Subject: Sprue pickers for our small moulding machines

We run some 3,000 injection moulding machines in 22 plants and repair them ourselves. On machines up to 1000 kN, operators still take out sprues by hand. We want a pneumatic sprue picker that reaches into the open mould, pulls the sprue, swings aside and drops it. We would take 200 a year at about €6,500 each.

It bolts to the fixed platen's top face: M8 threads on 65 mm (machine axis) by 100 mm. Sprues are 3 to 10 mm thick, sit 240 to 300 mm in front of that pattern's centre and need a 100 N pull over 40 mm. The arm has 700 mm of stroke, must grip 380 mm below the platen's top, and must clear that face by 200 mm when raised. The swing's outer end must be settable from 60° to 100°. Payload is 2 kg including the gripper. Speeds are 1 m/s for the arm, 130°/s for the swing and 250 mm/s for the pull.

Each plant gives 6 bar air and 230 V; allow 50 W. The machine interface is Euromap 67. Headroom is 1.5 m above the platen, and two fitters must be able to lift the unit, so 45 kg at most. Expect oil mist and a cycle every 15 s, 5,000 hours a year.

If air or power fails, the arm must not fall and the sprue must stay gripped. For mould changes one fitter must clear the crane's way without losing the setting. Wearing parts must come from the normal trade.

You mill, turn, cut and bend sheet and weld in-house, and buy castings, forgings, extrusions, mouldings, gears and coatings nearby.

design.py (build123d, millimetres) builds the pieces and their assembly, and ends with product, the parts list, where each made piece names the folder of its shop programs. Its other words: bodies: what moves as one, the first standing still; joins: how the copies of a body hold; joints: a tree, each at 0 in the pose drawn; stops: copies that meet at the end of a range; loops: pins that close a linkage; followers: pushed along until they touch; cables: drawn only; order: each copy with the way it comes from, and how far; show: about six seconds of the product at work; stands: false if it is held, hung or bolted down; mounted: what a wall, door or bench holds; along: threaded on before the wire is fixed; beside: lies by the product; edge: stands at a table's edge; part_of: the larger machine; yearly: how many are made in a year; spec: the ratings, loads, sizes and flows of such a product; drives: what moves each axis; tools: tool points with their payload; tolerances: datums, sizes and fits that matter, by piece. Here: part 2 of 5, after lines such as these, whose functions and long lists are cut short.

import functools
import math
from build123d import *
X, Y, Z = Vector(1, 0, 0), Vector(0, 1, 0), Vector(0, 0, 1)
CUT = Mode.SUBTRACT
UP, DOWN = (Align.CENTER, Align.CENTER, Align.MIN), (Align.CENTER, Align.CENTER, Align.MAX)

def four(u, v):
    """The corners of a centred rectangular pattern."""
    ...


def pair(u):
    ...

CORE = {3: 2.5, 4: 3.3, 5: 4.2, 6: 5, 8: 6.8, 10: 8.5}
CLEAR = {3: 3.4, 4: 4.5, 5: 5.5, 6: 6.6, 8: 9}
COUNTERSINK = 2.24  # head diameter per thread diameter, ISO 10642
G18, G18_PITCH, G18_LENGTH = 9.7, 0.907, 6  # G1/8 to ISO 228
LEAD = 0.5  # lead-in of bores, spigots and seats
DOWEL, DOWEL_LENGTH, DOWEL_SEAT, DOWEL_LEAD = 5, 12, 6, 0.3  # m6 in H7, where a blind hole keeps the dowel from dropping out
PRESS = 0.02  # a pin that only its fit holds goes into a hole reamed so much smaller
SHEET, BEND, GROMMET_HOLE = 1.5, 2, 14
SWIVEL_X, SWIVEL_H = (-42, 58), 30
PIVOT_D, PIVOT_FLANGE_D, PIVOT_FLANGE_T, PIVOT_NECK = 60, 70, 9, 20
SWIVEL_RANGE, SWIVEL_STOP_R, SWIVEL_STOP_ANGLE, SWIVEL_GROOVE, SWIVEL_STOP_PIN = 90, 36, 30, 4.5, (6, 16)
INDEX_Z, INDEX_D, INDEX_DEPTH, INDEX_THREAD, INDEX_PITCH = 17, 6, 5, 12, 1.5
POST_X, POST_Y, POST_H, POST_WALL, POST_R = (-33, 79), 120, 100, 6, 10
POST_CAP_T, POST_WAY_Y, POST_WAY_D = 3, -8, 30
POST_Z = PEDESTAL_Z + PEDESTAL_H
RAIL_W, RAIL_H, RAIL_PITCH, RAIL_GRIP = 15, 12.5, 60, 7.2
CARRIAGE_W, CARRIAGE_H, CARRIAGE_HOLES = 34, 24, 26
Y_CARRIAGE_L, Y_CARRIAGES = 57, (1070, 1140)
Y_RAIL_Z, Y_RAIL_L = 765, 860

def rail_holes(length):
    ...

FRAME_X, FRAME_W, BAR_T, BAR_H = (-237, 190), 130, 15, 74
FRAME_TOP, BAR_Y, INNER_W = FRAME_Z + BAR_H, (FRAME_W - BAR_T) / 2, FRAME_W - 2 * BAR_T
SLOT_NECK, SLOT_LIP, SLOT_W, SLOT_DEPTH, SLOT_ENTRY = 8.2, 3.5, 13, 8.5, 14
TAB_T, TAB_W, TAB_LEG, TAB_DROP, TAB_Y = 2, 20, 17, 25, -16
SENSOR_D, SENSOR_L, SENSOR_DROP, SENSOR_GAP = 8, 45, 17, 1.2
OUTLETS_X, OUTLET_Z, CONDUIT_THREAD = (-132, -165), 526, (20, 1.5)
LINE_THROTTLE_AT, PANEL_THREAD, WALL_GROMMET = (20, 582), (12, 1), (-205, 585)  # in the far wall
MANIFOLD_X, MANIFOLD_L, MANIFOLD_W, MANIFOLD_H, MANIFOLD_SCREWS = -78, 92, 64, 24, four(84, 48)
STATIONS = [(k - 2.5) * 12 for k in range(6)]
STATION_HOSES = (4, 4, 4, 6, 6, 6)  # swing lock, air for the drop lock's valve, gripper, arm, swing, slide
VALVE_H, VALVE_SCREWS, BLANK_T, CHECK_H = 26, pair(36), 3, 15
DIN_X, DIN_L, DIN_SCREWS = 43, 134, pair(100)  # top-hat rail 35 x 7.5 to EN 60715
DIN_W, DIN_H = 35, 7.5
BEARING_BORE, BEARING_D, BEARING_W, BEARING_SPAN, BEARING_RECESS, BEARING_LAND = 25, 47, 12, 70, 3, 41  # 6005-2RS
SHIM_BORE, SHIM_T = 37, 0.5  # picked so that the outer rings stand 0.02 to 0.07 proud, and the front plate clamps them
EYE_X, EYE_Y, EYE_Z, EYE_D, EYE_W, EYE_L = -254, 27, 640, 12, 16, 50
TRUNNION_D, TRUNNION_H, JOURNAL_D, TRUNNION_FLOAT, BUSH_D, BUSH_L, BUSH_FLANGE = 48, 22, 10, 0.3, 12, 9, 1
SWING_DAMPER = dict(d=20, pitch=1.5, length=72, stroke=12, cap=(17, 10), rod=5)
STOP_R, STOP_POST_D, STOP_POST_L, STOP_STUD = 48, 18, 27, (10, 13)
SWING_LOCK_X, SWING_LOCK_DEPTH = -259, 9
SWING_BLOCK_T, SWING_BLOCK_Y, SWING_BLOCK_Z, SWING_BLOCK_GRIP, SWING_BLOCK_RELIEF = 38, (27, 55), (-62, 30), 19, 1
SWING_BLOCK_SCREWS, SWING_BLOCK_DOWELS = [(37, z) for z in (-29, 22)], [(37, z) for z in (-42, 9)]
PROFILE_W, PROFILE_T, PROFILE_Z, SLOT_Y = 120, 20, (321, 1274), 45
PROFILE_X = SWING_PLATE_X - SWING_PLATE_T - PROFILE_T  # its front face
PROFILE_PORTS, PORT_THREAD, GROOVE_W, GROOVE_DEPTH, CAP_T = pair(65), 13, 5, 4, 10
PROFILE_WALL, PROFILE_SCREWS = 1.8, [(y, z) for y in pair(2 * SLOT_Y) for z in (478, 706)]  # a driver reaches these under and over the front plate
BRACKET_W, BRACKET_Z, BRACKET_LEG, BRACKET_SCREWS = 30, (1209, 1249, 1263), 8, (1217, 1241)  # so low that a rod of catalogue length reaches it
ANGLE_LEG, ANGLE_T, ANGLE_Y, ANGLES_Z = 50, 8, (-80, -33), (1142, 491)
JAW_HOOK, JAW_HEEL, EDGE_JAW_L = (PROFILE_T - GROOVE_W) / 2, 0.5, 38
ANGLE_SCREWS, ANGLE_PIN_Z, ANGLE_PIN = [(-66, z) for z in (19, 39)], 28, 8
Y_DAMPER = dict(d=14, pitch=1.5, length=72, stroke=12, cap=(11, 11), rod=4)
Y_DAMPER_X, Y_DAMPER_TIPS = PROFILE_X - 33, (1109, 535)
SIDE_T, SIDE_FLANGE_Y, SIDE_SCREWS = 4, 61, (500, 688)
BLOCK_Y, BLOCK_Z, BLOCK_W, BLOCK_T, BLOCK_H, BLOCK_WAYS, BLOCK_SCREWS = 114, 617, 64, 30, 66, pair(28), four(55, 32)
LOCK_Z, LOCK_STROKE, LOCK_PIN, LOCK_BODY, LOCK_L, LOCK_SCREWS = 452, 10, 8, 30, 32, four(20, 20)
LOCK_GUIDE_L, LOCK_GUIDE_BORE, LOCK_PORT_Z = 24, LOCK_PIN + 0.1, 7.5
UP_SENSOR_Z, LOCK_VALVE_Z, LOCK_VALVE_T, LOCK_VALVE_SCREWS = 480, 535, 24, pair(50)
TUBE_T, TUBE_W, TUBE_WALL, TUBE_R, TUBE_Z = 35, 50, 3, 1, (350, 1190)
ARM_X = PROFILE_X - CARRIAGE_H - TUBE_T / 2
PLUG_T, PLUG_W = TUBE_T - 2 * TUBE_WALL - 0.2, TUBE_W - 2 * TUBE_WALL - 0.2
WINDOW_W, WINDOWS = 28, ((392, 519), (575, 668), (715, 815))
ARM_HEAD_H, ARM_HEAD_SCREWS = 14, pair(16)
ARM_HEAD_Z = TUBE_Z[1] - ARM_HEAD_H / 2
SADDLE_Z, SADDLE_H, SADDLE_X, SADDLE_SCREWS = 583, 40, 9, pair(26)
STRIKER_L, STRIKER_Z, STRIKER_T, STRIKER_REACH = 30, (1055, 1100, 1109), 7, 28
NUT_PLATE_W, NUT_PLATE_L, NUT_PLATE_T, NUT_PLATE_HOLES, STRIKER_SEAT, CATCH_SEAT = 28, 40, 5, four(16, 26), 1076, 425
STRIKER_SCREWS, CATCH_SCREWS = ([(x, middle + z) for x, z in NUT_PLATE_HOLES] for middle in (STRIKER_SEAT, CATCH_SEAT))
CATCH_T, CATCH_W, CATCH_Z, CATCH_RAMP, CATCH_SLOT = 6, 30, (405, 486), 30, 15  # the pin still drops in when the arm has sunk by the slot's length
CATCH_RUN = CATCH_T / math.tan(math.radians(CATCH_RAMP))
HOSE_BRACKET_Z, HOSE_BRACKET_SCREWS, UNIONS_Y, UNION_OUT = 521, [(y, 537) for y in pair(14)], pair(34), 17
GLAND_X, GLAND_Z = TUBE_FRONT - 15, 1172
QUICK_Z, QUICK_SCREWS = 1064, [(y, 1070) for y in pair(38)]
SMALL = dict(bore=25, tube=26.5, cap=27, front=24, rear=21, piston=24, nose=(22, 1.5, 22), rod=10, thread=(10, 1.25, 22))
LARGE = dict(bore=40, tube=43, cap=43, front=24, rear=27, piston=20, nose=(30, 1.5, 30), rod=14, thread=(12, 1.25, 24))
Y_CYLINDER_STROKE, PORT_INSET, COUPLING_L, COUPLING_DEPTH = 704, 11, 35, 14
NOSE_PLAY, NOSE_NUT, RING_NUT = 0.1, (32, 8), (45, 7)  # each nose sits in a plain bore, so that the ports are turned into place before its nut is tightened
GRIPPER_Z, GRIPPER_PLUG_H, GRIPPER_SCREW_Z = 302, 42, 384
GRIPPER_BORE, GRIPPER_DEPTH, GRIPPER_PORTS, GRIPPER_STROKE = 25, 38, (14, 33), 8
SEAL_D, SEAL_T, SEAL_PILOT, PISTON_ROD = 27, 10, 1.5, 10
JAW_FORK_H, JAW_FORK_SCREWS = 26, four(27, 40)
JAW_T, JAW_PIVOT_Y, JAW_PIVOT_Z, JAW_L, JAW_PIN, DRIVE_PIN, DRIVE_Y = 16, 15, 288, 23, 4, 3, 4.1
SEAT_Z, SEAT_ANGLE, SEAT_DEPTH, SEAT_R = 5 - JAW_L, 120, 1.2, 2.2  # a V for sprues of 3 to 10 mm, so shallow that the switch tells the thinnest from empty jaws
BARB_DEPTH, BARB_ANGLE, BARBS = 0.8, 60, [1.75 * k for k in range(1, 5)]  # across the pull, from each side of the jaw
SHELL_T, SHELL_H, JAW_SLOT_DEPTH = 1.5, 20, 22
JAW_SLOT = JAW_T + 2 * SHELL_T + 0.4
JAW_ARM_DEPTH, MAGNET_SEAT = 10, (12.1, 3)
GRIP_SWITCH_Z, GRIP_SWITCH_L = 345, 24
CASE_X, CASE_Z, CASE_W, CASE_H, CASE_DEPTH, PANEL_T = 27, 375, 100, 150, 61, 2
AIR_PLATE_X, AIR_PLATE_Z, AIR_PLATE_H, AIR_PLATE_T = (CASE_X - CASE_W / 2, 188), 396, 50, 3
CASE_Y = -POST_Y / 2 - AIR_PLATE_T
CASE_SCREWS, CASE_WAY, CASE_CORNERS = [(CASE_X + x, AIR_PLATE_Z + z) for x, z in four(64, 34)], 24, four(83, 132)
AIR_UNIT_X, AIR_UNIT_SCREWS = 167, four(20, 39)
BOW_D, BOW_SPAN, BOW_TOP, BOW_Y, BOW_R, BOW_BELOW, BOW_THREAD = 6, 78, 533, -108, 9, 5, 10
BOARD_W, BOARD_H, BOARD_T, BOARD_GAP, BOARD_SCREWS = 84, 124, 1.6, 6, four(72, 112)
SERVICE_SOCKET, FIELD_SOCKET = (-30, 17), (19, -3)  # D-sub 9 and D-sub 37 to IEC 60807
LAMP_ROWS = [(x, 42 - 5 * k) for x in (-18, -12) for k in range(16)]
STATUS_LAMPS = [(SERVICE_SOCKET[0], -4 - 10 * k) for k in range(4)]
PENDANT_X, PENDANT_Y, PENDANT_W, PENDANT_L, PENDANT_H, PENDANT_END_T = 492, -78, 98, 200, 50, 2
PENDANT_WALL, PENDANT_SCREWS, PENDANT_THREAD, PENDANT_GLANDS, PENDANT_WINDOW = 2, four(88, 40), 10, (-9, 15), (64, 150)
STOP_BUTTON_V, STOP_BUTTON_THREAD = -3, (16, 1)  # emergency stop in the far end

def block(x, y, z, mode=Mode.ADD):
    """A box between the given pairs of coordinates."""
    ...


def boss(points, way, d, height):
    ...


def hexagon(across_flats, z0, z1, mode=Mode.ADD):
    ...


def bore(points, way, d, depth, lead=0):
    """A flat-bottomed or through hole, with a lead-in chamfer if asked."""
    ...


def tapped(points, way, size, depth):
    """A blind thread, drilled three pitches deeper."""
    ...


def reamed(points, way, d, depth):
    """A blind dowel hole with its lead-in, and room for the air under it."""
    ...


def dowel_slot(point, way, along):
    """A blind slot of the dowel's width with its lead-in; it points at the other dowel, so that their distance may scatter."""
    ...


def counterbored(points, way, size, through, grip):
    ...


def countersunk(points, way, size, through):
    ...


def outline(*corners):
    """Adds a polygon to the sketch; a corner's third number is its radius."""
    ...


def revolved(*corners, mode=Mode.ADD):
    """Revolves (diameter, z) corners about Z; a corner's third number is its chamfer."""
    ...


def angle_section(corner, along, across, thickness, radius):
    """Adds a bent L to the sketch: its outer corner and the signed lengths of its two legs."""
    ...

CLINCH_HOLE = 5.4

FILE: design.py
def make_swing_block():
    """Holds the damper for the swing out, and guides the swing lock's pin; the origin lies on the swing axis, in the front plate's face"""
    (inner, outer), axis = SWING_BLOCK_Y, SWING_LOCK_X - FRAME_X[0]
    with BuildPart() as holder:
        block((-SWING_BLOCK_T, 0), SWING_BLOCK_Y, SWING_BLOCK_Z)
        block((-SWING_BLOCK_RELIEF, 0), (INNER_W / 2, outer), SWING_BLOCK_Z, CUT)  # clears the end of the far bar
        bore([(axis, outer, -STOP_R)], Y, SWING_DAMPER["d"], outer - inner)
        bore([(axis, outer, 0)], Y, LOCK_GUIDE_BORE, outer - inner, LEAD)
        tapped([(axis + x, outer, z) for x, z in LOCK_SCREWS], Y, 4, 15)
        counterbored([(-SWING_BLOCK_T, y, z) for y, z in SWING_BLOCK_SCREWS], -X, 6, SWING_BLOCK_T, SWING_BLOCK_GRIP)
        reamed([(0, *SWING_BLOCK_DOWELS[0])], X, DOWEL, DOWEL_SEAT)
        dowel_slot((0, *SWING_BLOCK_DOWELS[1]), X, Z)
    return holder.part


# Fixed arm

def profile_section():
    """The extrusion: four T-slots, an undercut groove in each edge, three chambers and two screw ports; thin walls keep the swing light."""
    wall, core, floor, rear = PROFILE_WALL, 10, 6, 2 * PROFILE_WALL
    inside, web, slots = PROFILE_T - 2 * wall, core / 2 + wall, [SLOT_Y + y for y in pair(SLOT_W + 2 * wall)]
    with BuildSketch() as section:
        with Locations((PROFILE_T / 2, 0)):
            RectangleRounded(PROFILE_T, PROFILE_W, 3)
            for low, top in ((web, slots[0]), (slots[1], PROFILE_W / 2 - 2.5)):
                with Locations(*[(0, y) for y in pair(low + top)]):
                    RectangleRounded(inside, top - low, 1.5, mode=CUT)
            with Locations(*[(0, y) for y in pair(PROFILE_W)]):
                Rectangle(GROOVE_W, 2 * GROOVE_DEPTH, mode=CUT)
            with Locations(*[(0, y) for y in PROFILE_PORTS]):
                RectangleRounded(9, 9.4, 3)
                Circle(CORE[5] / 2, mode=CUT)
            with Locations(((floor - rear) / 2, 0)):  # narrow and thick-walled, so that it bears the rail and the bracket's tightened screws
                RectangleRounded(PROFILE_T - floor - rear, core, 2, mode=CUT)
            with Locations(*four(PROFILE_T, 2 * SLOT_Y)):
                Rectangle(2 * SLOT_DEPTH, SLOT_NECK, mode=CUT)
            with Locations(*four(PROFILE_T - SLOT_LIP - SLOT_DEPTH, 2 * SLOT_Y)):
                RectangleRounded(SLOT_DEPTH - SLOT_LIP, SLOT_W, 0.5, mode=CUT)
    return section.sketch


RAIL_THREADS = [(0, 0, Y_RAIL_Z + z - PROFILE_Z[0]) for z in rail_holes(Y_RAIL_L)]
RAIL_POSITION = 0.2  # the zone that each of them lies in; all are drilled and tapped in one set-up


def make_arm_profile():
    length = PROFILE_Z[1] - PROFILE_Z[0]
    with BuildPart() as profile:
        extrude(profile_section(), length)
        bore(RAIL_THREADS, -X, 4, 7)
        bore([(0, 0, z - PROFILE_Z[0]) for z in BRACKET_SCREWS], -X, CLEAR[6], PROFILE_T)
        bore([(PROFILE_T / 2, y, 0) for y in PROFILE_PORTS], -Z, 5, PORT_THREAD)
        bore([(PROFILE_T / 2, y, length) for y in PROFILE_PORTS], Z, 5, PORT_THREAD)
    return profile.part


def make_end_cap():
    with BuildPart() as cap:
        with BuildSketch():
            RectangleRounded(PROFILE_T, PROFILE_W, 3)
        extrude(amount=CAP_T)
        countersunk([(0, y, CAP_T) for y in PROFILE_PORTS], Z, 5, CAP_T)
    return cap.part


def make_rod_bracket():
    """The origin lies in the profile's front face, level with the coupling's seat."""
    low, seat, top = (z - BRACKET_Z[1] for z in BRACKET_Z)
    axis = ARM_X - PROFILE_X
    with BuildPart() as bracket:
        with BuildSketch(Plane.XZ):
            outline((0, low), (0, top), (axis - 13, top, 3), (axis - 13, seat), (-BRACKET_LEG, seat, 20), (-BRACKET_LEG, low))
        extrude(amount=BRACKET_W / 2, both=True)
        bore([(axis, 0, top)], Z, SMALL["thread"][0] + 0.5, top)
        bore([(0, 0, BRACKET_SCREWS[0] - BRACKET_Z[1])], X, CLEAR[6], BRACKET_LEG)
        bore([(0, 0, BRACKET_SCREWS[1] - BRACKET_Z[1])], X, 6, 20)
    return bracket.part


def make_damper_angle():
    """The origin lies in the profile's front face, level with the angle's underside."""
    with BuildPart() as angle:
        block((-ANGLE_LEG, 0), ANGLE_Y, (0, ANGLE_T))
        block((-ANGLE_T, 0), ANGLE_Y, (0, ANGLE_LEG))
        bore([(Y_DAMPER_X - PROFILE_X, -SLOT_Y, 0)], -Z, Y_DAMPER["d"], ANGLE_T)
        bore([(0, y, z) for y, z in ANGLE_SCREWS], X, CLEAR[6], ANGLE_T)
        bore([(0, -SLOT_Y, ANGLE_PIN_Z)], X, ANGLE_PIN - PRESS, ANGLE_T, 0.3)
    return angle.part


def make_edge_jaw():
    """Its tongue pulls on the profile's edge groove, and its heel bears on the damper angle."""
    edge, hook, back = -PROFILE_W / 2, JAW_HOOK, (PROFILE_T + GROOVE_W) / 2 - 0.3
    with BuildPart() as jaw:
        with BuildSketch(Plane.XY.offset(ANGLE_PIN_Z)):
            outline((0, ANGLE_Y[0]), (back, ANGLE_Y[0]), (back, edge + GROOVE_DEPTH - 0.4), (hook, edge + GROOVE_DEPTH - 0.4), (hook, edge - 0.2), (JAW_HEEL, edge - 0.2), (JAW_HEEL, ANGLE_Y[0] + 5), (0, ANGLE_Y[0] + 5))
        extrude(amount=EDGE_JAW_L / 2, both=True)
        bore([(back, y, z) for y, z in ANGLE_SCREWS], X, 6, back)
    return jaw.part


def on_flange(points):
    return [(ARM_X - PROFILE_X + x, SIDE_FLANGE_Y, z - BLOCK_Z) for x, z in points]


SIDE_THREADS = [([(0, BLOCK_Y + y, z) for y, z in BLOCK_SCREWS], X), (on_flange([(0, LOCK_VALVE_Z + z) for z in LOCK_VALVE_SCREWS]), Y)]


def make_side_bracket():
    """Carries the conduit block on its wing, and the drop lock, its valve and the arm's switch on its flange."""
    inner, low, split, top = 28, 430, 577, 703
    wing = (BLOCK_Z - BLOCK_H / 2, BLOCK_Z + BLOCK_H / 2)
    axis, tangent = ARM_X - PROFILE_X, SIDE_FLANGE_Y - 2 * SIDE_T
    with BuildPart() as bracket:
        with BuildSketch(Plane.XY.offset(low - BLOCK_Z)):
            angle_section((0, SIDE_FLANGE_Y), axis - 19, inner - SIDE_FLANGE_Y, SIDE_T, SIDE_T)
        extrude(amount=split - low)
        with BuildSketch(Plane.YZ):
            with Locations((0, -BLOCK_Z)):
                outline((inner, split), (tangent - 2, split), (tangent - 2, wing[0], 2), (BLOCK_Y + BLOCK_W / 2, wing[0], 2), (BLOCK_Y + BLOCK_W / 2, wing[1], 2), (tangent + 8, wing[1], 6), (tangent, top, 4), (inner, top, 4))
        extrude(amount=-SIDE_T)
        bore([(0, SLOT_Y, z - BLOCK_Z) for z in SIDE_SCREWS], X, CLEAR[6], SIDE_T)
        bore(on_flange([(0, LOCK_Z), (0, UP_SENSOR_Z)]), Y, 8.5, SIDE_T)
        bore(on_flange([(x, LOCK_Z + z) for x, z in LOCK_SCREWS]), Y, CLEAR[4], SIDE_T)
        for places, face in SIDE_THREADS:
            bore(places, face, 4, SIDE_T)
    return bracket.part


def make_lock_guide():
    """Bears the lock's pin close to the catch, so that its cylinder takes no side load"""
    with BuildPart() as guide:
        with BuildSketch():
            RectangleRounded(LOCK_BODY, LOCK_BODY, 3)
        extrude(amount=-LOCK_GUIDE_L)
        bore([(0, 0, 0)], Z, LOCK_GUIDE_BORE, LOCK_GUIDE_L, LEAD)
        tapped([(x, y, 0) for x, y in LOCK_SCREWS], Z, 4, 11)
    return guide.part


def make_conduit_block():
    thread, pitch = CONDUIT_THREAD
    with BuildPart() as joiner:
        Box(BLOCK_T, BLOCK_W, BLOCK_H)
        bore([(0, y, BLOCK_H / 2) for y in BLOCK_WAYS], Z, thread - pitch, BLOCK_H)
        for way in (Z, -Z):
            bore([(0, y, way.Z * BLOCK_H / 2) for y in BLOCK_WAYS], way, thread, 11)
        bore([(BLOCK_T / 2, y, z) for y, z in BLOCK_SCREWS], X, CLEAR[4], BLOCK_T)
    return joiner.part


# Moving arm

Y_CARRIAGE_SCREWS = [(y, middle + z) for middle in Y_CARRIAGES for y, z in four(CARRIAGE_HOLES, CARRIAGE_HOLES)]
Y_NOSE_Z = TUBE_Z[1] - ARM_HEAD_H
GRIPPER_SCREW_X = 6


def make_arm_tube():
    side = lambda points, way: [(x, way.Y * TUBE_W / 2, z - TUBE_Z[0]) for x, z in points]
    front = lambda points: [(-TUBE_T / 2, y, z - TUBE_Z[0]) for y, z in points]
    with BuildPart() as tube:
        with BuildSketch():
            RectangleRounded(TUBE_T, TUBE_W, TUBE_R)
            Rectangle(TUBE_T - 2 * TUBE_WALL, TUBE_W - 2 * TUBE_WALL, mode=CUT)
        extrude(amount=TUBE_Z[1] - TUBE_Z[0])
        with BuildSketch(Plane.YZ.offset(-TUBE_T / 2)):
            for low, top in WINDOWS:
                with Locations((0, (low + top) / 2 - TUBE_Z[0])):
                    RectangleRounded(WINDOW_W, top - low, 4.5)
        extrude(amount=TUBE_WALL, mode=CUT)
        bore(front(Y_CARRIAGE_SCREWS), -X, CLEAR[4], TUBE_T)
        bore(front(Y_CARRIAGE_SCREWS), -X, 7.5, TUBE_WALL)  # the carriages' screws go in through these
        bore(front([(0, Y_NOSE_Z - PORT_INSET)]), -X, 16, TUBE_WALL)
        bore(front(HOSE_BRACKET_SCREWS + QUICK_SCREWS), -X, 3, TUBE_WALL)
        for way in (Y, -Y):
            bore(side([(x, ARM_HEAD_Z) for x in ARM_HEAD_SCREWS] + [(GRIPPER_SCREW_X, GRIPPER_SCREW_Z)], way), way, CLEAR[5], TUBE_WALL)
        bore(side([(SADDLE_X, SADDLE_Z + z) for z in SADDLE_SCREWS], -Y), -Y, CLEAR[3], TUBE_WALL)
        for way, screws, middle in ((-Y, STRIKER_SCREWS, STRIKER_SEAT), (Y, CATCH_SCREWS, CATCH_SEAT)):
            bore(side(screws, way), way, CLEAR[4], TUBE_WALL)
            countersunk(side([(0, middle)], way), way, 3, TUBE_WALL)
        with BuildSketch(Plane.XZ.offset(-TUBE_W / 2)):  # behind the catch's slot
            with Locations((0, LOCK_Z + CATCH_SLOT / 2 - TUBE_Z[0])):
                SlotCenterToCenter(CATCH_SLOT, LOCK_PIN + 2, rotation=90)
        extrude(amount=TUBE_WALL, mode=CUT)
    return tube.part


def make_arm_head():
    with BuildPart() as head:
        with BuildSketch():
            RectangleRounded(PLUG_T, PLUG_W, 2)
        extrude(amount=ARM_HEAD_H / 2, both=True)
        bore([(0, 0, -ARM_HEAD_H / 2)], -Z, SMALL["nose"][0] + NOSE_PLAY, ARM_HEAD_H, LEAD)
        for way in (Y, -Y):
            tapped([(x, way.Y * PLUG_W / 2, 0) for x in ARM_HEAD_SCREWS], way, 5, 9)
    return head.part


def make_barrel_saddle():
    """Steadies the long cylinder in the tube"""
    with BuildPart() as saddle:
        block((3, PLUG_T / 2), (-TUBE_W / 2 + TUBE_WALL, -3), pair(SADDLE_H))
        bore([(0, 0, SADDLE_H / 2)], Z, SMALL["cap"] + 0.3, SADDLE_H)
        tapped([(SADDLE_X, -TUBE_W / 2 + TUBE_WALL, z) for z in SADDLE_SCREWS], -Y, 3, 7)
    return saddle.part


def make_striker():
    """The origin lies in the tube's near face, level with the flange's top."""
    low, under, top = (z - STRIKER_Z[2] for z in STRIKER_Z)
    with BuildPart() as striker:
        with BuildSketch(Plane.YZ):
            outline((0, low), (0, top), (-STRIKER_REACH, top, 1), (-STRIKER_REACH, under, 1), (-STRIKER_T, under, 5.5), (-STRIKER_T, low))
        extrude(amount=STRIKER_L / 2, both=True)
        countersunk([(x, -STRIKER_T, z - STRIKER_Z[2]) for x, z in STRIKER_SCREWS], -Y, 4, STRIKER_T)
    return striker.part


def make_lock_catch():
    """Its ramp lifts the drop lock's pin as the arm rises, its slot takes the pin, and the arm's switch sees its face"""
    low, top = (z - LOCK_Z for z in CATCH_Z)
    with BuildPart() as catch:
        with BuildSketch(Plane.YZ):
            outline((low, 0), (top + CATCH_RUN, 0), (top, CATCH_T), (low, CATCH_T))
        extrude(amount=CATCH_W / 2, both=True)
        with BuildSketch():
            with Locations((0, CATCH_SLOT / 2)):
                SlotCenterToCenter(CATCH_SLOT, LOCK_PIN + 1, rotation=90)
        extrude(amount=CATCH_T, mode=CUT)
        countersunk([(x, z - LOCK_Z, CATCH_T) for x, z in CATCH_SCREWS], Z, 4, CATCH_T)
    return catch.part


def make_nut_plate():
    """Takes the screws of striker and catch inside the tube, where a screw of its own holds it"""
    with BuildPart() as plate:
        with BuildSketch():
            RectangleRounded(NUT_PLATE_W, NUT_PLATE_L, 3)
        extrude(amount=NUT_PLATE_T)
        bore([(x, y, NUT_PLATE_T) for x, y in NUT_PLATE_HOLES], Z, 4, NUT_PLATE_T)
        bore([(0, 0, NUT_PLATE_T)], Z, 3, NUT_PLATE_T)
    return plate.part


def make_hose_bracket():
    """The origin lies in the tube's front face, level with the shelf's underside."""
    reach = 28
    with BuildPart() as bracket:
        with BuildSketch(Plane.XZ):
            angle_section((0, 0), -reach, 23, TAB_T, BEND)
        extrude(amount=TUBE_W / 2, both=True)
        bore([(-UNION_OUT, y, 0) for y in UNIONS_Y], -Z, 8.4, TAB_T)
        bore([(-UNION_OUT, 0, 0)], -Z, GROMMET_HOLE, TAB_T)
        bore([(0, y, z - HOSE_BRACKET_Z) for y, z in HOSE_BRACKET_SCREWS], X, CLEAR[3], TAB_T)
    return bracket.part


def make_conduit_plate():
    """Holds the conduit's gland ahead of the tube; the origin lies on the gland's axis."""
    right, top = ARM_X + TUBE_T / 2 - 1 - GLAND_X, TUBE_Z[1] - 1 - GLAND_Z
    with BuildPart() as plate:
        with BuildSketch(Plane.XZ):
            outline((-14, -14, 10), (right, -14, 3), (right, top, 3), (-14, top, 12))
        extrude(amount=-TAB_T)
        bore([(0, 0, 0)], -Y, CONDUIT_THREAD[0] + 0.4, TAB_T)
        bore([(ARM_X + x - GLAND_X, 0, ARM_HEAD_Z - GLAND_Z) for x in ARM_HEAD_SCREWS], -Y, CLEAR[5], TAB_T)
    return plate.part


# Gripper

def make_gripper_body():
    """The cylinder, with a plug that goes up into the arm tube; z = 0 is its lower face."""
    shoulder = TUBE_Z[0] - GRIPPER_Z
    top = shoulder + GRIPPER_PLUG_H
    with BuildPart() as body:
        Box(TUBE_T, TUBE_W, shoulder, align=UP)
        with BuildSketch(Plane.XY.offset(shoulder)):
            RectangleRounded(PLUG_T, PLUG_W, 2)
        extrude(amount=GRIPPER_PLUG_H)
        bore([(0, 0, 0)], -Z, SEAL_D, SEAL_T - SEAL_PILOT, LEAD)
        bore([(0, 0, SEAL_T - SEAL_PILOT)], -Z, GRIPPER_BORE, GRIPPER_DEPTH - SEAL_T + SEAL_PILOT, LEAD)
        bore([(0, 0, top)], Z, 16.2, 14, LEAD)  # takes the arm cylinder's tail
        tapped([(x, y, 0) for x, y in JAW_FORK_SCREWS], -Z, 3, 11)
        bore([(-TUBE_T / 2, 0, z) for z in GRIPPER_PORTS], -X, 5, TUBE_T / 2)
        for way in (Y, -Y):
            tapped([(GRIPPER_SCREW_X, way.Y * PLUG_W / 2, GRIPPER_SCREW_Z - GRIPPER_Z)], way, 5, 9)
        tapped([(TUBE_T / 2, 0, GRIP_SWITCH_Z - GRIPPER_Z)], X, 3, 7)
    return body.part


DRIVE_Z = JAW_PIVOT_Z + GRIPPER_STROKE / 2
DRIVE_ARM = math.hypot(JAW_PIVOT_Y - DRIVE_Y, GRIPPER_STROKE / 2)
PISTON_Z, PISTON_H, PISTON_COLLAR = GRIPPER_Z + 23 - DRIVE_Z, 8, 14
PISTON_GROOVE = (21.6, PISTON_Z + 2, 2.6)  # for an O-ring 21 x 2: diameter, start, width
DRIVE_GROOVE = (round(2 * (JAW_PIVOT_Y - DRIVE_ARM) - DRIVE_PIN - 0.3, 1), DRIVE_PIN + 0.08)  # diameter, width


def make_gripper_piston():
    """z = 0 is the middle of the groove that the jaws' drive pins lie in."""
    (ring_d, ring_z, ring_w), (neck, width) = PISTON_GROOVE, DRIVE_GROOVE
    rod, crown, top = PISTON_ROD - 0.05, GRIPPER_BORE - 0.08, PISTON_Z + PISTON_H
    collar = GRIPPER_Z - SEAL_PILOT + SEAL_T + GRIPPER_STROKE - DRIVE_Z  # lands on the sealing flange when the jaws are open
    with BuildPart() as piston:
        revolved((0, -4.5), (rod, -4.5, LEAD), (rod, -width / 2), (neck, -width / 2), (neck, width / 2), (rod, width / 2), (rod, collar), (PISTON_COLLAR, collar), (PISTON_COLLAR, PISTON_Z), (crown, PISTON_Z, LEAD),
                 (crown, ring_z), (ring_d, ring_z), (ring_d, ring_z + ring_w), (crown, ring_z + ring_w), (crown, top, LEAD), (0, top))
        bore([(0, 0, top)], Z, *MAGNET_SEAT)  # the switch's magnet stands half out of the steel
    return piston.part


SEAL_GROOVE, ROD_GROOVE = (23.6, 4, 2.6), (12.5, 4, 2)  # for O-rings 23 x 2 and 10 x 1.5: diameter, start, width


def make_sealing_flange():
    (outer, a, w), (inner, b, v) = SEAL_GROOVE, ROD_GROOVE
    fit = SEAL_D - 0.04
    with BuildPart() as flange:
        revolved((PISTON_ROD, 0), (fit, 0, LEAD), (fit, a), (outer, a), (outer, a + w), (fit, a + w), (fit, SEAL_T, LEAD), (PISTON_ROD, SEAL_T, LEAD), (PISTON_ROD, b + v), (inner, b + v), (inner, b), (PISTON_ROD, b))
    return flange.part


def make_jaw_fork():
    """z = 0 is the face under the gripper's body."""
    with BuildPart() as fork:
        with BuildSketch():
            RectangleRounded(TUBE_T, TUBE_W - 2, 5)
        extrude(amount=-JAW_FORK_H)
        block(pair(JAW_SLOT), pair(TUBE_W), (-JAW_FORK_H, JAW_SLOT_DEPTH - JAW_FORK_H), CUT)
        bore([(0, 0, 0)], Z, SEAL_D, SEAL_PILOT, 0.3)
        bore([(0, 0, 0)], Z, PISTON_ROD + 1, JAW_FORK_H)
        bore([(x, y, 0) for x, y in JAW_FORK_SCREWS], Z, CLEAR[3], JAW_FORK_H)
        bore([(TUBE_T / 2, y, JAW_PIVOT_Z - GRIPPER_Z) for y in pair(2 * JAW_PIVOT_Y)], X, JAW_PIN - PRESS, TUBE_T, 0.3)
    return fork.part


def make_jaw_shell():
    """Lines the fork beside the jaws."""
    with BuildPart() as shell:
        with BuildSketch(Plane.YZ):
            with Locations((0, -1)):
                RectangleRounded(TUBE_W - 8, SHELL_H, 4)
            with Locations(*[(y, 0) for y in pair(2 * JAW_PIVOT_Y)]):
                Circle(JAW_PIN / 2 + 0.15, mode=CUT)
        extrude(amount=SHELL_T / 2, both=True)
    return shell.part


def jaw_seat(plane, deeper=0):
    """The V in the jaw's face, or one that lies so much deeper."""
    half, out = math.radians(SEAT_ANGLE / 2), -JAW_PIVOT_Y - 1
    apex = SEAT_DEPTH + deeper / math.sin(half) - JAW_PIVOT_Y
    with BuildSketch(plane) as seat:
        outline((apex, SEAT_Z, SEAT_R + deeper), *[(out, SEAT_Z + z) for z in pair(-2 * (apex - out) * math.tan(half))])
    return seat.sketch


def make_jaw():
    """The origin is the pivot; the forked arm reaches round the piston rod, and the barbs bite into the sprue."""
    face, drive, nose = -JAW_PIVOT_Y, (DRIVE_Y - JAW_PIVOT_Y, GRIPPER_STROKE / 2), 3.2
    tip, top = drive[0] - nose, drive[1] + nose
    with BuildPart() as jaw:
        with BuildSketch(Plane.YZ):
            outline((face, -JAW_L), (face + 5.5, -JAW_L, 1), (5.5, -6, 4), (5.5, top, 5), (tip, top, nose), (tip, 0.9, 3), (-6, -1, 2.2), (-6, -7.5, 2.2), (face, -12, 1))
        extrude(amount=JAW_T / 2, both=True)
        extrude(jaw_seat(Plane.YZ), JAW_T / 2, both=True, mode=CUT)
        for depth in BARBS:
            extrude(jaw_seat(Plane.YZ.offset(JAW_T / 2 - depth), BARB_DEPTH), BARB_DEPTH * math.tan(math.radians(BARB_ANGLE)) + 0.1, taper=90 - BARB_ANGLE, mode=CUT)
        mirror(about=Plane.YZ, mode=Mode.INTERSECT)
        with BuildSketch(Plane.XY.offset(top)):
            with Locations((0, face)):
                SlotOverall(17, PISTON_ROD + 0.6, rotation=90)
        extrude(amount=-JAW_ARM_DEPTH - 1, mode=CUT)
        bore([(JAW_T / 2, 0, 0)], X, JAW_PIN + 0.05, JAW_T, 0.3)
        bore([(JAW_T / 2, *drive)], X, DRIVE_PIN - PRESS, JAW_T)
    return jaw.part


# Controller

def make_air_plate():
    with BuildPart() as plate:
        with BuildSketch(Plane.XZ):
            with Locations((sum(AIR_PLATE_X) / 2, 0)):
                RectangleRounded(AIR_PLATE_X[1] - AIR_PLATE_X[0], AIR_PLATE_H, 2)
            with Locations(*[(x, z - AIR_PLATE_Z) for x, z in CASE_SCREWS]):
                Circle(CLEAR[4] / 2, mode=CUT)
            with Locations(*[(AIR_UNIT_X + x, z) for x, z in AIR_UNIT_SCREWS]):
                Circle(CLEAR[3] / 2, mode=CUT)
            with Locations((CASE_X, 0)):
                Circle(CASE_WAY / 2, mode=CUT)
        extrude(amount=AIR_PLATE_T)
    return plate.part


def make_control_case():
    """A tray, open toward +z; the origin is the middle of its back."""
    corner = BEND + SHEET + 1
    with BuildPart() as case:
        for plane, width, length in ((Plane.XZ, CASE_W, CASE_H), (Plane.YZ, CASE_H, CASE_W)):
            with BuildSketch(plane):
                for side in (-1, 1):
                    angle_section((side * width / 2, 0), -side * width / 2, CASE_DEPTH, SHEET, BEND)
            extrude(amount=length / 2 - corner, both=True)
            with BuildSketch(plane):  # above the bend the walls reach on into the corners
                with Locations(*[(u, (CASE_DEPTH + corner) / 2) for u in pair(width - SHEET)]):
                    Rectangle(SHEET, CASE_DEPTH - corner)
            extrude(amount=length / 2 - SHEET - 0.2, both=True)
        bore([(x - CASE_X, z - CASE_Z, 0) for x, z in CASE_SCREWS], -Z, CLEAR[4], SHEET)
        bore([(0, AIR_PLATE_Z - CASE_Z, 0)], -Z, CASE_WAY, SHEET)
        bore([(u, v, 0) for u, v in CASE_CORNERS], -Z, 3, SHEET)
        bore([(u, CASE_H / 2, CASE_Y - BOW_Y) for u in pair(BOW_SPAN)], Y, CLEAR[BOW_D], SHEET)
    return case.part


SOCKET_HOLES = {"service": (SERVICE_SOCKET, 11, 20, 25), "field": (FIELD_SOCKET, 11, 58, 63.5)}  # place, width and length of the cut-out, screw centres


def make_control_panel():
    """z = 0 is the outer face."""
    with BuildPart() as panel:
        with BuildSketch():
            RectangleRounded(CASE_W, CASE_H, 3)
            for points, d in ((CASE_CORNERS, CLEAR[3]), (BOARD_SCREWS, 4.2), (LAMP_ROWS, 2.2), (STATUS_LAMPS, 4.2)):
                with Locations(*points):
                    Circle(d / 2, mode=CUT)
            for (u, v), width, length, centres in SOCKET_HOLES.values():
                with Locations((u, v)):
                    RectangleRounded(width, centres + 7, 3, mode=CUT)
        extrude(amount=-PANEL_T)
    return panel.part


def make_control_board():
    with BuildPart() as board:
        with BuildSketch():
            Rectangle(BOARD_W, BOARD_H)
            with Locations(*BOARD_SCREWS):
                Circle(1.6, mode=CUT)
        extrude(amount=BOARD_T)
    return board.part


BOW_H = BOW_TOP - CASE_Z - CASE_H / 2


def make_bow():
    """The controller's handle; z = 0 is the top of the case."""
    half = BOW_SPAN / 2
    with BuildPart() as bow:
        with BuildLine(Plane.XZ):
            FilletPolyline((-half, -BOW_BELOW), (-half, BOW_H), (half, BOW_H), (half, -BOW_BELOW), radius=BOW_R)
        with BuildSketch(Plane.XY.offset(-BOW_BELOW)):
            with Locations((-half, 0)):
                Circle(BOW_D / 2)
        sweep()
    return bow.part


# Pendant

def pendant_section():
    with BuildSketch() as section:
        RectangleRounded(PENDANT_W, PENDANT_H, 4)
        RectangleRounded(PENDANT_W - 2 * PENDANT_WALL, PENDANT_H - 2 * PENDANT_WALL, 2, mode=CUT)
        with Locations(*PENDANT_SCREWS):
            RectangleRounded(7, 7, 2)
            Circle(CORE[4] / 2, mode=CUT)
    return section.sketch

def make_pendant_case():
    with BuildPart() as case:
        extrude(pendant_section(), PENDANT_L / 2, both=True)
        with BuildSketch(Plane.XZ.offset(-PENDANT_H / 2)):
            RectangleRounded(*PENDANT_WINDOW, 6)
        extrude(amount=PENDANT_WALL, mode=CUT)
        for way in (Z, -Z):
            bore([(u, v, way.Z * PENDANT_L / 2) for u, v in PENDANT_SCREWS], way, 4, PENDANT_THREAD)
    return case.part


def pendant_end(holes, d):
    with BuildPart() as end:
        with BuildSketch():
            RectangleRounded(PENDANT_W, PENDANT_H, 4)
            with Locations(*PENDANT_SCREWS):
                Circle(CLEAR[4] / 2, mode=CUT)
            with Locations(*holes):
                Circle(d / 2, mode=CUT)
        extrude(amount=PENDANT_END_T)
    return end.part


def make_pendant_front():
    return pendant_end([(u, -3) for u in PENDANT_GLANDS], 12.4)


def make_pendant_back():
    return pendant_end([(0, STOP_BUTTON_V)], STOP_BUTTON_THREAD[0] + 0.2)


# Standard parts

CAP_HEAD = {3: 5.5, 4: 7, 5: 8.5, 6: 10, 8: 13}
BUTTON_HEAD = {3: 5.7, 4: 7.6, 5: 9.5, 6: 10.5}
HEX_KEY = {3: 2.5, 4: 3, 5: 4, 6: 5, 8: 6}
NUT = {4: (7, 3.2, 2), 6: (10, 5.2, 3), 8: (13, 6.8, 4), 10: (16, 8.4, 5), 12: (18, 10.8, 6), 14: (21, 12.8, 7), 20: (30, 18, 10)}  # across flats, height, height of the thin one
WASHER = {4: (4.3, 9, 0.8), 10: (10.5, 20, 2)}


@functools.cache
def standard(name):
    """A screw, nut, washer, pin or seal, by its name."""
    kind, size = name.split()
    d, length = ([float(v) for v in size.lstrip("M").split("x")] + [0])[:2]
    tip = [(0, -length), (d, -length, min(0.12 * d, 0.6))]
    with BuildPart() as part:
        if kind == "ISO4762":
            revolved(*tip, (d, 0), (CAP_HEAD[d], 0), (CAP_HEAD[d], d, 0.1 * d), (0, d))
            hexagon(HEX_KEY[d], 0.45 * d, d, CUT)
        elif kind == "ISO7380":
            revolved(*tip, (d, 0), (BUTTON_HEAD[d], 0), (BUTTON_HEAD[d], 0.08 * d), (1.5 * d, 0.36 * d), (0.8 * d, 0.55 * d), (0, 0.55 * d))
            hexagon(0.62 * d, 0.2 * d, d, CUT)
        elif kind == "ISO10642":
            revolved(*tip, (d, -0.62 * d), (COUNTERSINK * d, 0), (0, 0))
            hexagon(0.62 * d, -0.44 * d, 0, CUT)
        elif kind in ("ISO4032", "ISO4035", "ISO7040"):
            flats, height = NUT[d][0], NUT[d][2 if kind == "ISO4035" else 1]
            hexagon(flats, 0, height)
            if kind == "ISO7040":
                revolved((d, height), (flats - 1, height), (flats - 1, height + 3, 1), (d, height + 3))
            bore([(0, 0, 0)], -Z, d, height)
        elif kind == "ISO7089":
            inside, outside, thick = WASHER[d]
            revolved((inside, 0), (outside, 0), (outside, thick), (inside, thick))
        elif kind in ("ISO2338", "MAGNET"):
            revolved((0, 0), (d, 0, 0.3), (d, length, 0.3), (0, length))
        elif kind == "FOOT":
            revolved((0, 0), (d, 0), (d, -length, 1), (0, -length))
        elif kind == "CLINCH":
            revolved((d, -0.9), (CLINCH_HOLE, -0.9), (CLINCH_HOLE, 0), (7.9, 0), (7.9, 2), (d, 2))
        elif kind == "STANDOFF":
            revolved((d, 0), (4.2, 0), (4.2, length), (d, length))
        elif kind == "STUD":
            Cylinder(d / 2, length, align=UP)
        elif kind == "ORING":
            Torus((d + length) / 2, length / 2)
        elif kind == "DIN6799":
            revolved((d, 0), (18.5, 0), (18.5, 1.1), (d, 1.1))
            block(pair(0.85 * d), (0, 10), (0, 2), CUT)
        elif kind == "GLAND":
            flats, height, way = {12: (15, 22, 6.5), 16: (19, 25, 10), 20: (24, 28, 13)}[d]
            revolved((0, -8), (d, -8), (d, 5.5), (1.11 * flats, 5.5), (1.11 * flats, height - 5), (0.8 * flats, height), (0, height))
            hexagon(flats, 0, 3.5)
            bore([(0, 0, height)], Z, way, height + 8)
    return part.part


def make_bearing_inner():
    with BuildPart() as ring:
        revolved((BEARING_BORE, 0, 0.3), (32, 0), (32, BEARING_W), (BEARING_BORE, BEARING_W, 0.3))
    return ring.part


def make_bearing_outer():
    with BuildPart() as ring:
        revolved((32.4, 0), (BEARING_D, 0, 0.3), (BEARING_D, BEARING_W, 0.3), (32.4, BEARING_W))
    return ring.part


HARD_PINS = {"Swivel stop pin": SWIVEL_STOP_PIN, "Jaw pivot": (JAW_PIN, 32), "Drive pin": (DRIVE_PIN, JAW_T)}


def hard_pin(name):
    d, length = HARD_PINS[name]
    with BuildPart() as pin:
        revolved((0, 0), (d, 0, 0.3), (d, length, 0.3), (0, length))
    return pin.part


def make_bearing_shim():
    with BuildPart() as shim:
        revolved((SHIM_BORE, 0), (BEARING_D - 0.1, 0), (BEARING_D - 0.1, SHIM_T), (SHIM_BORE, SHIM_T))
    return shim.part


SHAFT_NUT = (32, 9)


def slotted_nut(thread, outside, height):
    with BuildPart() as nut:
        revolved((thread, 0), (outside, 0, LEAD), (outside, height, LEAD), (thread, height))
        with PolarLocations(outside / 2, 4):
            Box(4, 4, height, align=UP, mode=CUT)
    return nut.part


def make_bush():
    with BuildPart() as bush:
        revolved((JOURNAL_D, BUSH_FLANGE, 0.3), (18, BUSH_FLANGE), (18, 0), (BUSH_D, 0), (BUSH_D, BUSH_FLANGE - BUSH_L, 0.3), (JOURNAL_D, BUSH_FLANGE - BUSH_L))
    return bush.part


SLOT_NUT_D = SLOT_W - 0.6


def make_slot_nut(ball=False):
    """z = 0 is the face that the slot is cut in; the slot runs along x. A sprung ball keeps it where it is put."""
    with BuildPart() as nut:
        revolved((6, -0.5), (SLOT_NUT_D, -0.5), (SLOT_NUT_D, 0.5 - SLOT_DEPTH, 0.5), (6, 0.5 - SLOT_DEPTH))
        for side in (-1, 1):
            block(pair(SLOT_W), (side * (SLOT_NECK / 2 - 0.1), side * SLOT_W), (-SLOT_LIP, 0), CUT)
        if ball:
            with Locations((4.4, 0, 1 - SLOT_DEPTH)):
                Sphere(1)
    return nut.part


def thin_nut(size, flats, height=4):
    with BuildPart() as nut:
        hexagon(flats, 0, height)
        bore([(0, 0, 0)], -Z, size, height)
    return nut.part


def grommet(hole, wall, way):
    with BuildPart() as ring:
        revolved((way, 1.5), (hole + 4, 1.5, 0.5), (hole + 4, 0), (hole, 0), (hole, -wall), (hole + 2, -wall), (hole + 2, -wall - 1.5, 0.5), (way, -wall - 1.5))
    return ring.part


def post_cap(way=0):
    """A plug for the post's end, with a way for cables if asked; z = 0 is the post's end face."""
    width, height, radius = POST_Y - 2 * POST_WALL, POST_H - 2 * POST_WALL, POST_R - POST_WALL
    with BuildPart() as cap:
        with BuildSketch():
            RectangleRounded(POST_Y, POST_H, POST_R)
            if way:
                with Locations((POST_WAY_Y, AIR_PLATE_Z - POST_Z - POST_H / 2)):
                    Circle(way / 2, mode=CUT)
        extrude(amount=POST_CAP_T)
        with BuildSketch():
            RectangleRounded(width, height, radius)
            RectangleRounded(width - 4, height - 4, radius - 2, mode=CUT)
        extrude(amount=-12)
    return cap.part


# Guides

def rail_outline(play=0):
    half, waist = RAIL_W / 2 + play, RAIL_W / 2 - 1.8 + play
    side = [(half, 0), (half, 4 + play), (waist, 5.5 + play), (waist, 7.5 - play), (half, 9 - play), (half, RAIL_H + play)]
    outline(*side, *[(-u, v) for u, v in side[::-1]])


def rail(length):
    with BuildPart() as guide:
        with BuildSketch(Plane.YZ):
            rail_outline()
        extrude(amount=length / 2, both=True)
        holes = [(x, 0, RAIL_H) for x in rail_holes(length)]
        bore(holes, Z, CLEAR[4], RAIL_H)
        bore(holes, Z, 7.5, RAIL_H - RAIL_GRIP)
    return guide.part


X_CARRIAGE_HOLES, Y_CARRIAGE_HOLES, CARRIAGE_THREAD = [(0, y) for y in pair(CARRIAGE_HOLES)], four(CARRIAGE_HOLES, CARRIAGE_HOLES), 6


def carriage(length, holes):
    with BuildPart() as runner:
        block(pair(length - 16), pair(CARRIAGE_W), (4.5, CARRIAGE_H))
        block(pair(length), pair(CARRIAGE_W - 1), (4.5, CARRIAGE_H - 1))  # ball returns and wipers
        with BuildSketch(Plane.YZ):
            rail_outline(0.05)
        extrude(amount=length, both=True, mode=CUT)
        bore([(x, y, CARRIAGE_H) for x, y in holes], Z, 4, CARRIAGE_THREAD)
    return runner.part


# Cylinders and dampers

def barrel_length(size, stroke):
    return size["front"] + size["piston"] + stroke + size["rear"]


def barrel_ports(size, stroke):
    """Place and way of the front and rear port; the large cylinder has its rear one in the end face."""
    length, radius = barrel_length(size, stroke), size["cap"] / 2
    return [((radius, 0, -PORT_INSET), X), ((0, 0, -length), -Z) if size is LARGE else ((radius, 0, PORT_INSET - length), X)]


def barrel(size, stroke, tail=0):
    """z = 0 is the shoulder of the nose, and the rod comes out toward +z."""
    length, (nose, pitch, nose_l), cap, tube = barrel_length(size, stroke), size["nose"], size["cap"], size["tube"]
    front, rear, guide = -size["front"], size["rear"] - length, size["rod"] + 0.06
    with BuildPart() as cylinder:
        revolved((guide, nose_l), (nose, nose_l, 1), (nose, 0), (cap, 0, 0.5), (cap, front - 1), (tube - 0.6, front - 1.5), (tube, front - 2),
                 (tube, rear + 18), (tube - 0.6, rear + 17.5), (cap, rear + 17), (cap, -length, 1), (0, -length), (0, rear), (size["bore"], rear), (size["bore"], front), (guide, front))
        if tail:
            boss([(0, 0, -length)], -Z, 16, tail)
        for (point, way), chamber in zip(barrel_ports(size, stroke), (front - 1, rear + 1)):
            bore([point], way, G18, G18_LENGTH + 1.5)
            x = point[0] - G18_LENGTH - 0.5 if point[0] else 0
            bore([(x, 0, max(chamber, point[2]))], Z, 3, abs(chamber - point[2]))
    return cylinder.part


def piston_rod(size, stroke, out):
    """z = 0 is the rod's tip, which stands out by so much when it is drawn in."""
    (thread, pitch, thread_l), rod, crown = size["thread"], size["rod"], size["bore"] - 0.08
    head = -out - size["front"] - stroke
    shoulder = [(thread, -thread_l), (rod, -thread_l)] if thread < rod else []
    with BuildPart() as piston:
        revolved((0, 0), (thread, 0, 0.8), *shoulder, (rod, head), (crown, head), (crown, head - size["piston"]), (0, head - size["piston"]))
    return piston.part


COUPLING_STUD, COUPLING_D = 22, 24


def make_coupling():
    """A floating joint between rod and frame; its stud points to -z."""
    thread = SMALL["thread"][0]
    with BuildPart() as coupling:
        revolved((0, -COUPLING_STUD), (thread, -COUPLING_STUD, 0.8), (thread, 0), (17, 0), (17, 7), (COUPLING_D, 7, 1.5), (COUPLING_D, 24, 1.5), (16, 24), (16, COUPLING_L), (0, COUPLING_L))
        hexagon(17, 0, 5)
        hexagon(17, 27, COUPLING_L)
        bore([(0, 0, COUPLING_L)], Z, thread, COUPLING_DEPTH + 2)
    return coupling.part


EYE_THREAD = 18


def make_rod_eye():
    """The eye's axis is x, and the shank points to -z."""
    with BuildPart() as eye:
        Cylinder(16, 12, rotation=(0, 90, 0))
        Cylinder(9, EYE_W, rotation=(0, 90, 0))
        revolved((0, -12), (11, -12), (17.5, -24), (17.5, -EYE_L), (0, -EYE_L))
        hexagon(17, -EYE_L, 7 - EYE_L)
        bore([(EYE_W / 2, 0, 0)], X, EYE_D, EYE_W, 0.3)
        bore([(0, 0, -EYE_L)], -Z, LARGE["thread"][0], EYE_THREAD + 3)
    return eye.part


def damper_body(size):
    """z = 0 is the stop face."""
    chamber = size["d"] - 4
    with BuildPart() as body:
        revolved((size["rod"] + 0.06, 0), (size["d"], 0, 0.8), (size["d"], -size["length"], 0.8), (0, -size["length"]), (0, -10 - size["stroke"]), (chamber, -10 - size["stroke"]), (chamber, -6), (size["rod"] + 0.06, -6))
    return body.part


def damper_plunger(size):
    """z = 0 is the underside of the cap."""
    (cap, cap_l), head, crown = size["cap"], -6 - size["stroke"], size["d"] - 4.06
    with BuildPart() as plunger:
        revolved((0, cap_l), (cap, cap_l, 1), (cap, 0), (size["rod"], 0), (size["rod"], head), (crown, head), (crown, head - 4), (0, head - 4))
    return plunger.part


INDEX_L, INDEX_PULL = 26, 6


def make_index_bolt():
    with BuildPart() as sleeve:
        revolved((INDEX_D, 0), (INDEX_THREAD, 0, 0.8), (INDEX_THREAD, -INDEX_L, 0.8), (INDEX_D, -INDEX_L), (INDEX_D, -19), (9, -19), (9, -16 + INDEX_PULL), (INDEX_D, -16 + INDEX_PULL))
        block(pair(INDEX_THREAD), pair(1.5), (-2, 0), CUT)
    return sleeve.part


def make_index_pin():
    tip, pin = PIVOT_D / 2 - INDEX_DEPTH - SWIVEL_X[1], INDEX_D - 0.05
    with BuildPart() as plunger:
        revolved((0, tip), (pin, tip, 0.8), (pin, -19), (8.9, -19), (8.9, -16), (pin, -16), (pin, 11), (13, 11, 1), (13, 18, 1.5), (0, 18))
    return plunger.part


LOCK_TIP = TUBE_W / 2 - 2 - SIDE_FLANGE_Y


LOCK_PORT = (LOCK_BODY / 2, 0, LOCK_PORT_Z)


def make_lock_cylinder():
    """Air under the piston draws the pin in; the spring's room behind it breathes through the end face."""
    with BuildPart() as body:
        with BuildSketch():
            RectangleRounded(LOCK_BODY, LOCK_BODY, 3)
            with Locations(*[(0, y) for y in pair(LOCK_BODY)]):  # grooves for switches
                Rectangle(4, 6, mode=CUT)
        extrude(amount=LOCK_L)
        bore([(0, 0, 0)], -Z, LOCK_PIN + 0.05, 11)
        bore([(0, 0, 6)], -Z, 13, 4)
        bore([(0, 0, 10)], -Z, 16, 5 + LOCK_STROKE)
        bore([(x, y, LOCK_L) for x, y in LOCK_SCREWS], Z, CLEAR[4], LOCK_L)
        bore([LOCK_PORT], X, 5, 5)
        bore([LOCK_PORT], X, 2, LOCK_BODY / 2 - 5)
        bore([(0, 0, LOCK_L)], Z, 2, 8)
    return body.part


LOCK_ROD_END = -3.5 - LOCK_STROKE  # a catalogue rod stands out 3.5 when it is drawn in
LOCK_STUD, LOCK_STUD_RELIEF = (4, 7), (2.9, 1.2)


def make_lock_pin():
    """The cylinder's piston and rod, with a thread in the rod's end"""
    with BuildPart() as pin:
        revolved((0, LOCK_ROD_END), (LOCK_PIN, LOCK_ROD_END, 0.5), (LOCK_PIN, 10), (15.94, 10), (15.94, 15), (0, 15))
        bore([(0, 0, LOCK_ROD_END)], -Z, LOCK_STUD[0], LOCK_STUD[1] + 1)
    return pin.part


def make_lock_tip():
    """Screwed into the lock cylinder's rod, it reaches through the guide."""
    (thread, length), (root, relief) = LOCK_STUD, LOCK_STUD_RELIEF
    neck, end = LOCK_ROD_END + relief, LOCK_ROD_END + length
    with BuildPart() as tip:
        revolved((0, LOCK_TIP), (LOCK_PIN, LOCK_TIP, 1), (LOCK_PIN, LOCK_ROD_END), (root, LOCK_ROD_END), (root, neck), (thread, neck), (thread, end, 0.5), (0, end))
        block(pair(1.2), pair(2 * LOCK_PIN), (LOCK_TIP, LOCK_TIP + 1.5), CUT)  # for a screwdriver
    return tip.part


# Air fittings: the stud points to -z and the hose leaves toward +x

THROTTLE_MOUTH, MINI_MOUTH = (19, 0, 14), (12, 0, 10)


def fitting(stud, stud_l, body, mouth, hose, flats=(0, 4)):
    reach, _, height = mouth
    revolved((0, -stud_l), (stud, -stud_l), (stud, 0), (body, 0), (body, height + body / 2 + 1, 1), (0, height + body / 2 + 1))
    hexagon(body, *flats)
    boss([(0, 0, height)], X, body - 1, reach)
    way = hose - 1.5  # the two drillings run past each other
    bore([mouth], X, hose + 0.3, reach + way / 2)
    bore([(0, 0, -stud_l)], -Z, way, stud_l + height)


def make_throttle():
    """A banjo: its hexagon lies over the hose's ring, where a spanner reaches it outside the arm tube."""
    with BuildPart() as valve:
        fitting(G18, G18_LENGTH, 13, THROTTLE_MOUTH, 6, (21, 26))
        revolved((0, 26), (8, 26), (8, 29), (3.5, 29), (3.5, 32), (8, 32), (8, 36, 0.5), (0, 36))
    return valve.part


def make_port_elbow():
    with BuildPart() as elbow:
        fitting(G18, G18_LENGTH, 13, THROTTLE_MOUTH, 6)
    return elbow.part


LINE_THROTTLE_L, LINE_THROTTLE_DEPTH, LINE_THROTTLE_NECK = 40, 11, 9


def make_line_throttle():
    """In line with a hose along x; z = 0 is the shoulder behind the wall."""
    thread, neck, axis = PANEL_THREAD[0], LINE_THROTTLE_NECK, -LINE_THROTTLE_DEPTH
    with BuildPart() as valve:
        boss([(-LINE_THROTTLE_L / 2, 0, axis)], X, 12, LINE_THROTTLE_L)
        revolved((0, axis), (16, axis), (16, 0), (thread, 0), (thread, neck), (3.5, neck), (3.5, neck + 5), (9, neck + 5), (9, neck + 10, 0.5), (0, neck + 10))
        bore([(LINE_THROTTLE_L / 2, 0, axis)], X, 6.3, LINE_THROTTLE_L)
    return valve.part


def make_mini_elbow():
    with BuildPart() as elbow:
        fitting(5, 4, 9, MINI_MOUTH, 4)
    return elbow.part


UNION_H, UNION_STUD = 22, 11


def make_hose_union():
    with BuildPart() as union:
        revolved((4.3, -UNION_STUD), (8, -UNION_STUD), (8, 0), (10, 0), (10, UNION_H, 1), (4.3, UNION_H))
        with BuildSketch():
            RegularPolygon(5.5, 6, major_radius=False)
            Circle(2.15, mode=CUT)
        extrude(amount=7)
    return union.part


QUICK_OUT, QUICK_L = 23, 64


def make_quick_exhaust():
    """In line with the arm's hose; z = 0 is its foot, and x runs along the arm."""
    foot = QUICK_SCREWS[0][1] - QUICK_Z
    with BuildPart() as valve:
        block((foot - 9, foot + 9), pair(46), (0, 3))
        block((foot - 14, foot + 10), pair(12), (0, QUICK_OUT))
        boss([(-QUICK_L / 2, 0, QUICK_OUT)], X, 17, QUICK_L)
        for d, height in ((17, 16), (6, 24), (10, 0)):
            boss([(0, 0, QUICK_OUT + (0 if height else 23))], Z, d, height or 5)
        bore([(QUICK_L / 2, 0, QUICK_OUT)], X, 6.3, QUICK_L)
        bore([(foot, y, 3) for y, z in QUICK_SCREWS], Z, CLEAR[3], 3)
    return valve.part


CONDUIT_D, CONDUIT_WAY, CONDUIT_STUD, CONDUIT_GLAND_H = 21, 16, 9, 26


def make_conduit_gland():
    thread = CONDUIT_THREAD[0]
    with BuildPart() as gland:
        hexagon(24, 0, 4)
        revolved((0, -CONDUIT_STUD), (thread, -CONDUIT_STUD), (thread, 4), (25, 4, 1), (25, CONDUIT_GLAND_H, 1), (0, CONDUIT_GLAND_H))
        bore([(0, 0, CONDUIT_GLAND_H)], Z, CONDUIT_WAY, CONDUIT_GLAND_H + CONDUIT_STUD)
        bore([(0, 0, CONDUIT_GLAND_H)], Z, CONDUIT_D + 0.5, 14)
    return gland.part


# Valves and air supply

PORT_LEVELS = (6.5, 17.5)
SILENCERS_X, SWITCH_PORT_X, SUPPLY_PORT_X = (-32, -14), 6, 30


def make_manifold():
    with BuildPart() as manifold:
        Box(MANIFOLD_L, MANIFOLD_W, MANIFOLD_H, align=UP)
        bore([(x, y, MANIFOLD_H) for x, y in MANIFOLD_SCREWS], Z, CLEAR[4], MANIFOLD_H)
        bore([(x, y, MANIFOLD_H) for x in STATIONS for y in VALVE_SCREWS], Z, 3, 6)
        bore([(x, y, MANIFOLD_H) for x in STATIONS for y in (-10, 0, 10)], Z, 4, 10)
        for x, hose in zip(STATIONS, STATION_HOSES):
            bore([(x, MANIFOLD_W / 2, z) for z in PORT_LEVELS], Y, hose + 0.3, 10)
        bore([(x, -MANIFOLD_W / 2, MANIFOLD_H / 2) for x in (*SILENCERS_X, SWITCH_PORT_X)], -Y, G18, 8)
        bore([(SUPPLY_PORT_X, -MANIFOLD_W / 2, MANIFOLD_H / 2)], -Y, 8.3, 14)
        for y in (-10, 0, 10):
            bore([(MANIFOLD_L / 2 - 6, y, MANIFOLD_H / 2)], X, 7, MANIFOLD_L - 12)
    return manifold.part


def make_valve():
    with BuildPart() as valve:
        block(pair(11), pair(56), (0, VALVE_H))
        block(pair(10), (-52, -28), (3, VALVE_H + 4))  # pilot solenoid
        block(pair(8), (-46, -36), (VALVE_H + 4, VALVE_H + 12))  # its keyed plug
        bore([(0, y, VALVE_H) for y in VALVE_SCREWS], Z, CLEAR[3], VALVE_H)
    return valve.part


def station_plate(length, height):
    """A plate that goes on one of the manifold's stations."""
    with BuildPart() as plate:
        block(pair(11), pair(length), (0, height))
        bore([(0, y, height) for y in VALVE_SCREWS], Z, CLEAR[3], height)
    return plate.part


def port_part(d, height):
    """A silencer or pressure switch on a G1/8 stud."""
    with BuildPart() as part:
        revolved((0, -G18_LENGTH), (G18, -G18_LENGTH), (G18, 0), (d - 1, 0), (d - 1, height, 1.5), (0, height))
        hexagon(d, 0, 4)
    return part.part


LOCK_VALVE_PORTS, LOCK_VALVE_LEAD = (((44, -6, 12), X), ((-36, 0, LOCK_VALVE_T), Z)), ((44, 6, 12), X)  # inlet and outlet


def make_lock_valve():
    """z = 0 is its back, and x runs along the arm."""
    with BuildPart() as valve:
        with BuildSketch():
            RectangleRounded(88, 30, 3)
        extrude(amount=LOCK_VALVE_T)
        bore([(x, 0, LOCK_VALVE_T) for x in LOCK_VALVE_SCREWS], Z, CLEAR[4], LOCK_VALVE_T)
        for point, way in LOCK_VALVE_PORTS:
            bore([point], way, 4.3, 9)
    return valve.part


AIR_UNIT_T, FILTER_X = 30, -30


def make_air_unit():
    """Dump valve with a filter regulator beside it; the origin is the middle of the face that is screwed on."""
    middle = AIR_UNIT_T / 2
    with BuildPart() as unit:
        block(pair(30), (0, AIR_UNIT_T), pair(48))
        block((FILTER_X - 14, -15), (1, AIR_UNIT_T - 1), (-22, 6))
        boss([(FILTER_X, middle, -22)], -Z, 21, 50)  # bowl
        boss([(FILTER_X, middle, -72)], -Z, 8, 8)  # drain
        boss([(FILTER_X, middle, 6)], Z, 19, 19)  # knob
        boss([(FILTER_X, AIR_UNIT_T - 1, -8)], Y, 26, 12)  # gauge
        bore([(x, 0, z) for x, z in AIR_UNIT_SCREWS], -Y, 3, 8)
        for way in (-Z, Z):  # inlet and outlet, for hose 8
            bore([(-5, middle, 24 * way.Z)], way, 8.3, 14)
    return unit.part


# Electrics

def make_proximity_switch():
    """z = 0 is the sensing face."""
    with BuildPart() as switch:
        revolved((0, 0), (SENSOR_D, 0, 0.5), (SENSOR_D, -SENSOR_L, 1), (0, -SENSOR_L))
    return switch.part


def make_reed_switch():
    with BuildPart() as switch:
        revolved((LARGE["tube"], -4), (LARGE["tube"] + 1.2, -4), (LARGE["tube"] + 1.2, 4), (LARGE["tube"], 4))
        block((LARGE["tube"] / 2 + 0.55, LARGE["tube"] / 2 + 9), pair(9), pair(24))
    return switch.part


def make_sprue_switch():
    with BuildPart() as switch:
        block((-GRIP_SWITCH_L, 6), pair(9), (0, 5))
        with BuildSketch():  # it is set to tell jaws on a sprue from jaws that have shut on nothing
            SlotCenterToCenter(4, CLEAR[3])
        extrude(amount=5, mode=CUT)
    return switch.part


LUG_RING, LUG_TAIL = 0.8, (14, 0, 2)


def make_earth_lug():
    with BuildPart() as lug:
        Cylinder(4, LUG_RING, align=UP)
        block((0, 8), pair(3), (0, LUG_RING))
        boss([LUG_TAIL], -X, 3.8, 7)
        bore([(0, 0, LUG_RING)], Z, 4.3, LUG_RING)
    return lug.part


def make_din_rail():
    with BuildPart() as din:
        with BuildSketch(Plane.YZ):
            side = [(13.5, 0), (13.5, DIN_H - 1), (DIN_W / 2, DIN_H - 1), (DIN_W / 2, DIN_H), (12.5, DIN_H), (12.5, 1)]
            outline(*side, *[(-u, v) for u, v in side[::-1]])
        extrude(amount=DIN_L / 2, both=True)
        bore([(x, 0, 1) for x in DIN_SCREWS], Z, CLEAR[4], 1)
    return din.part
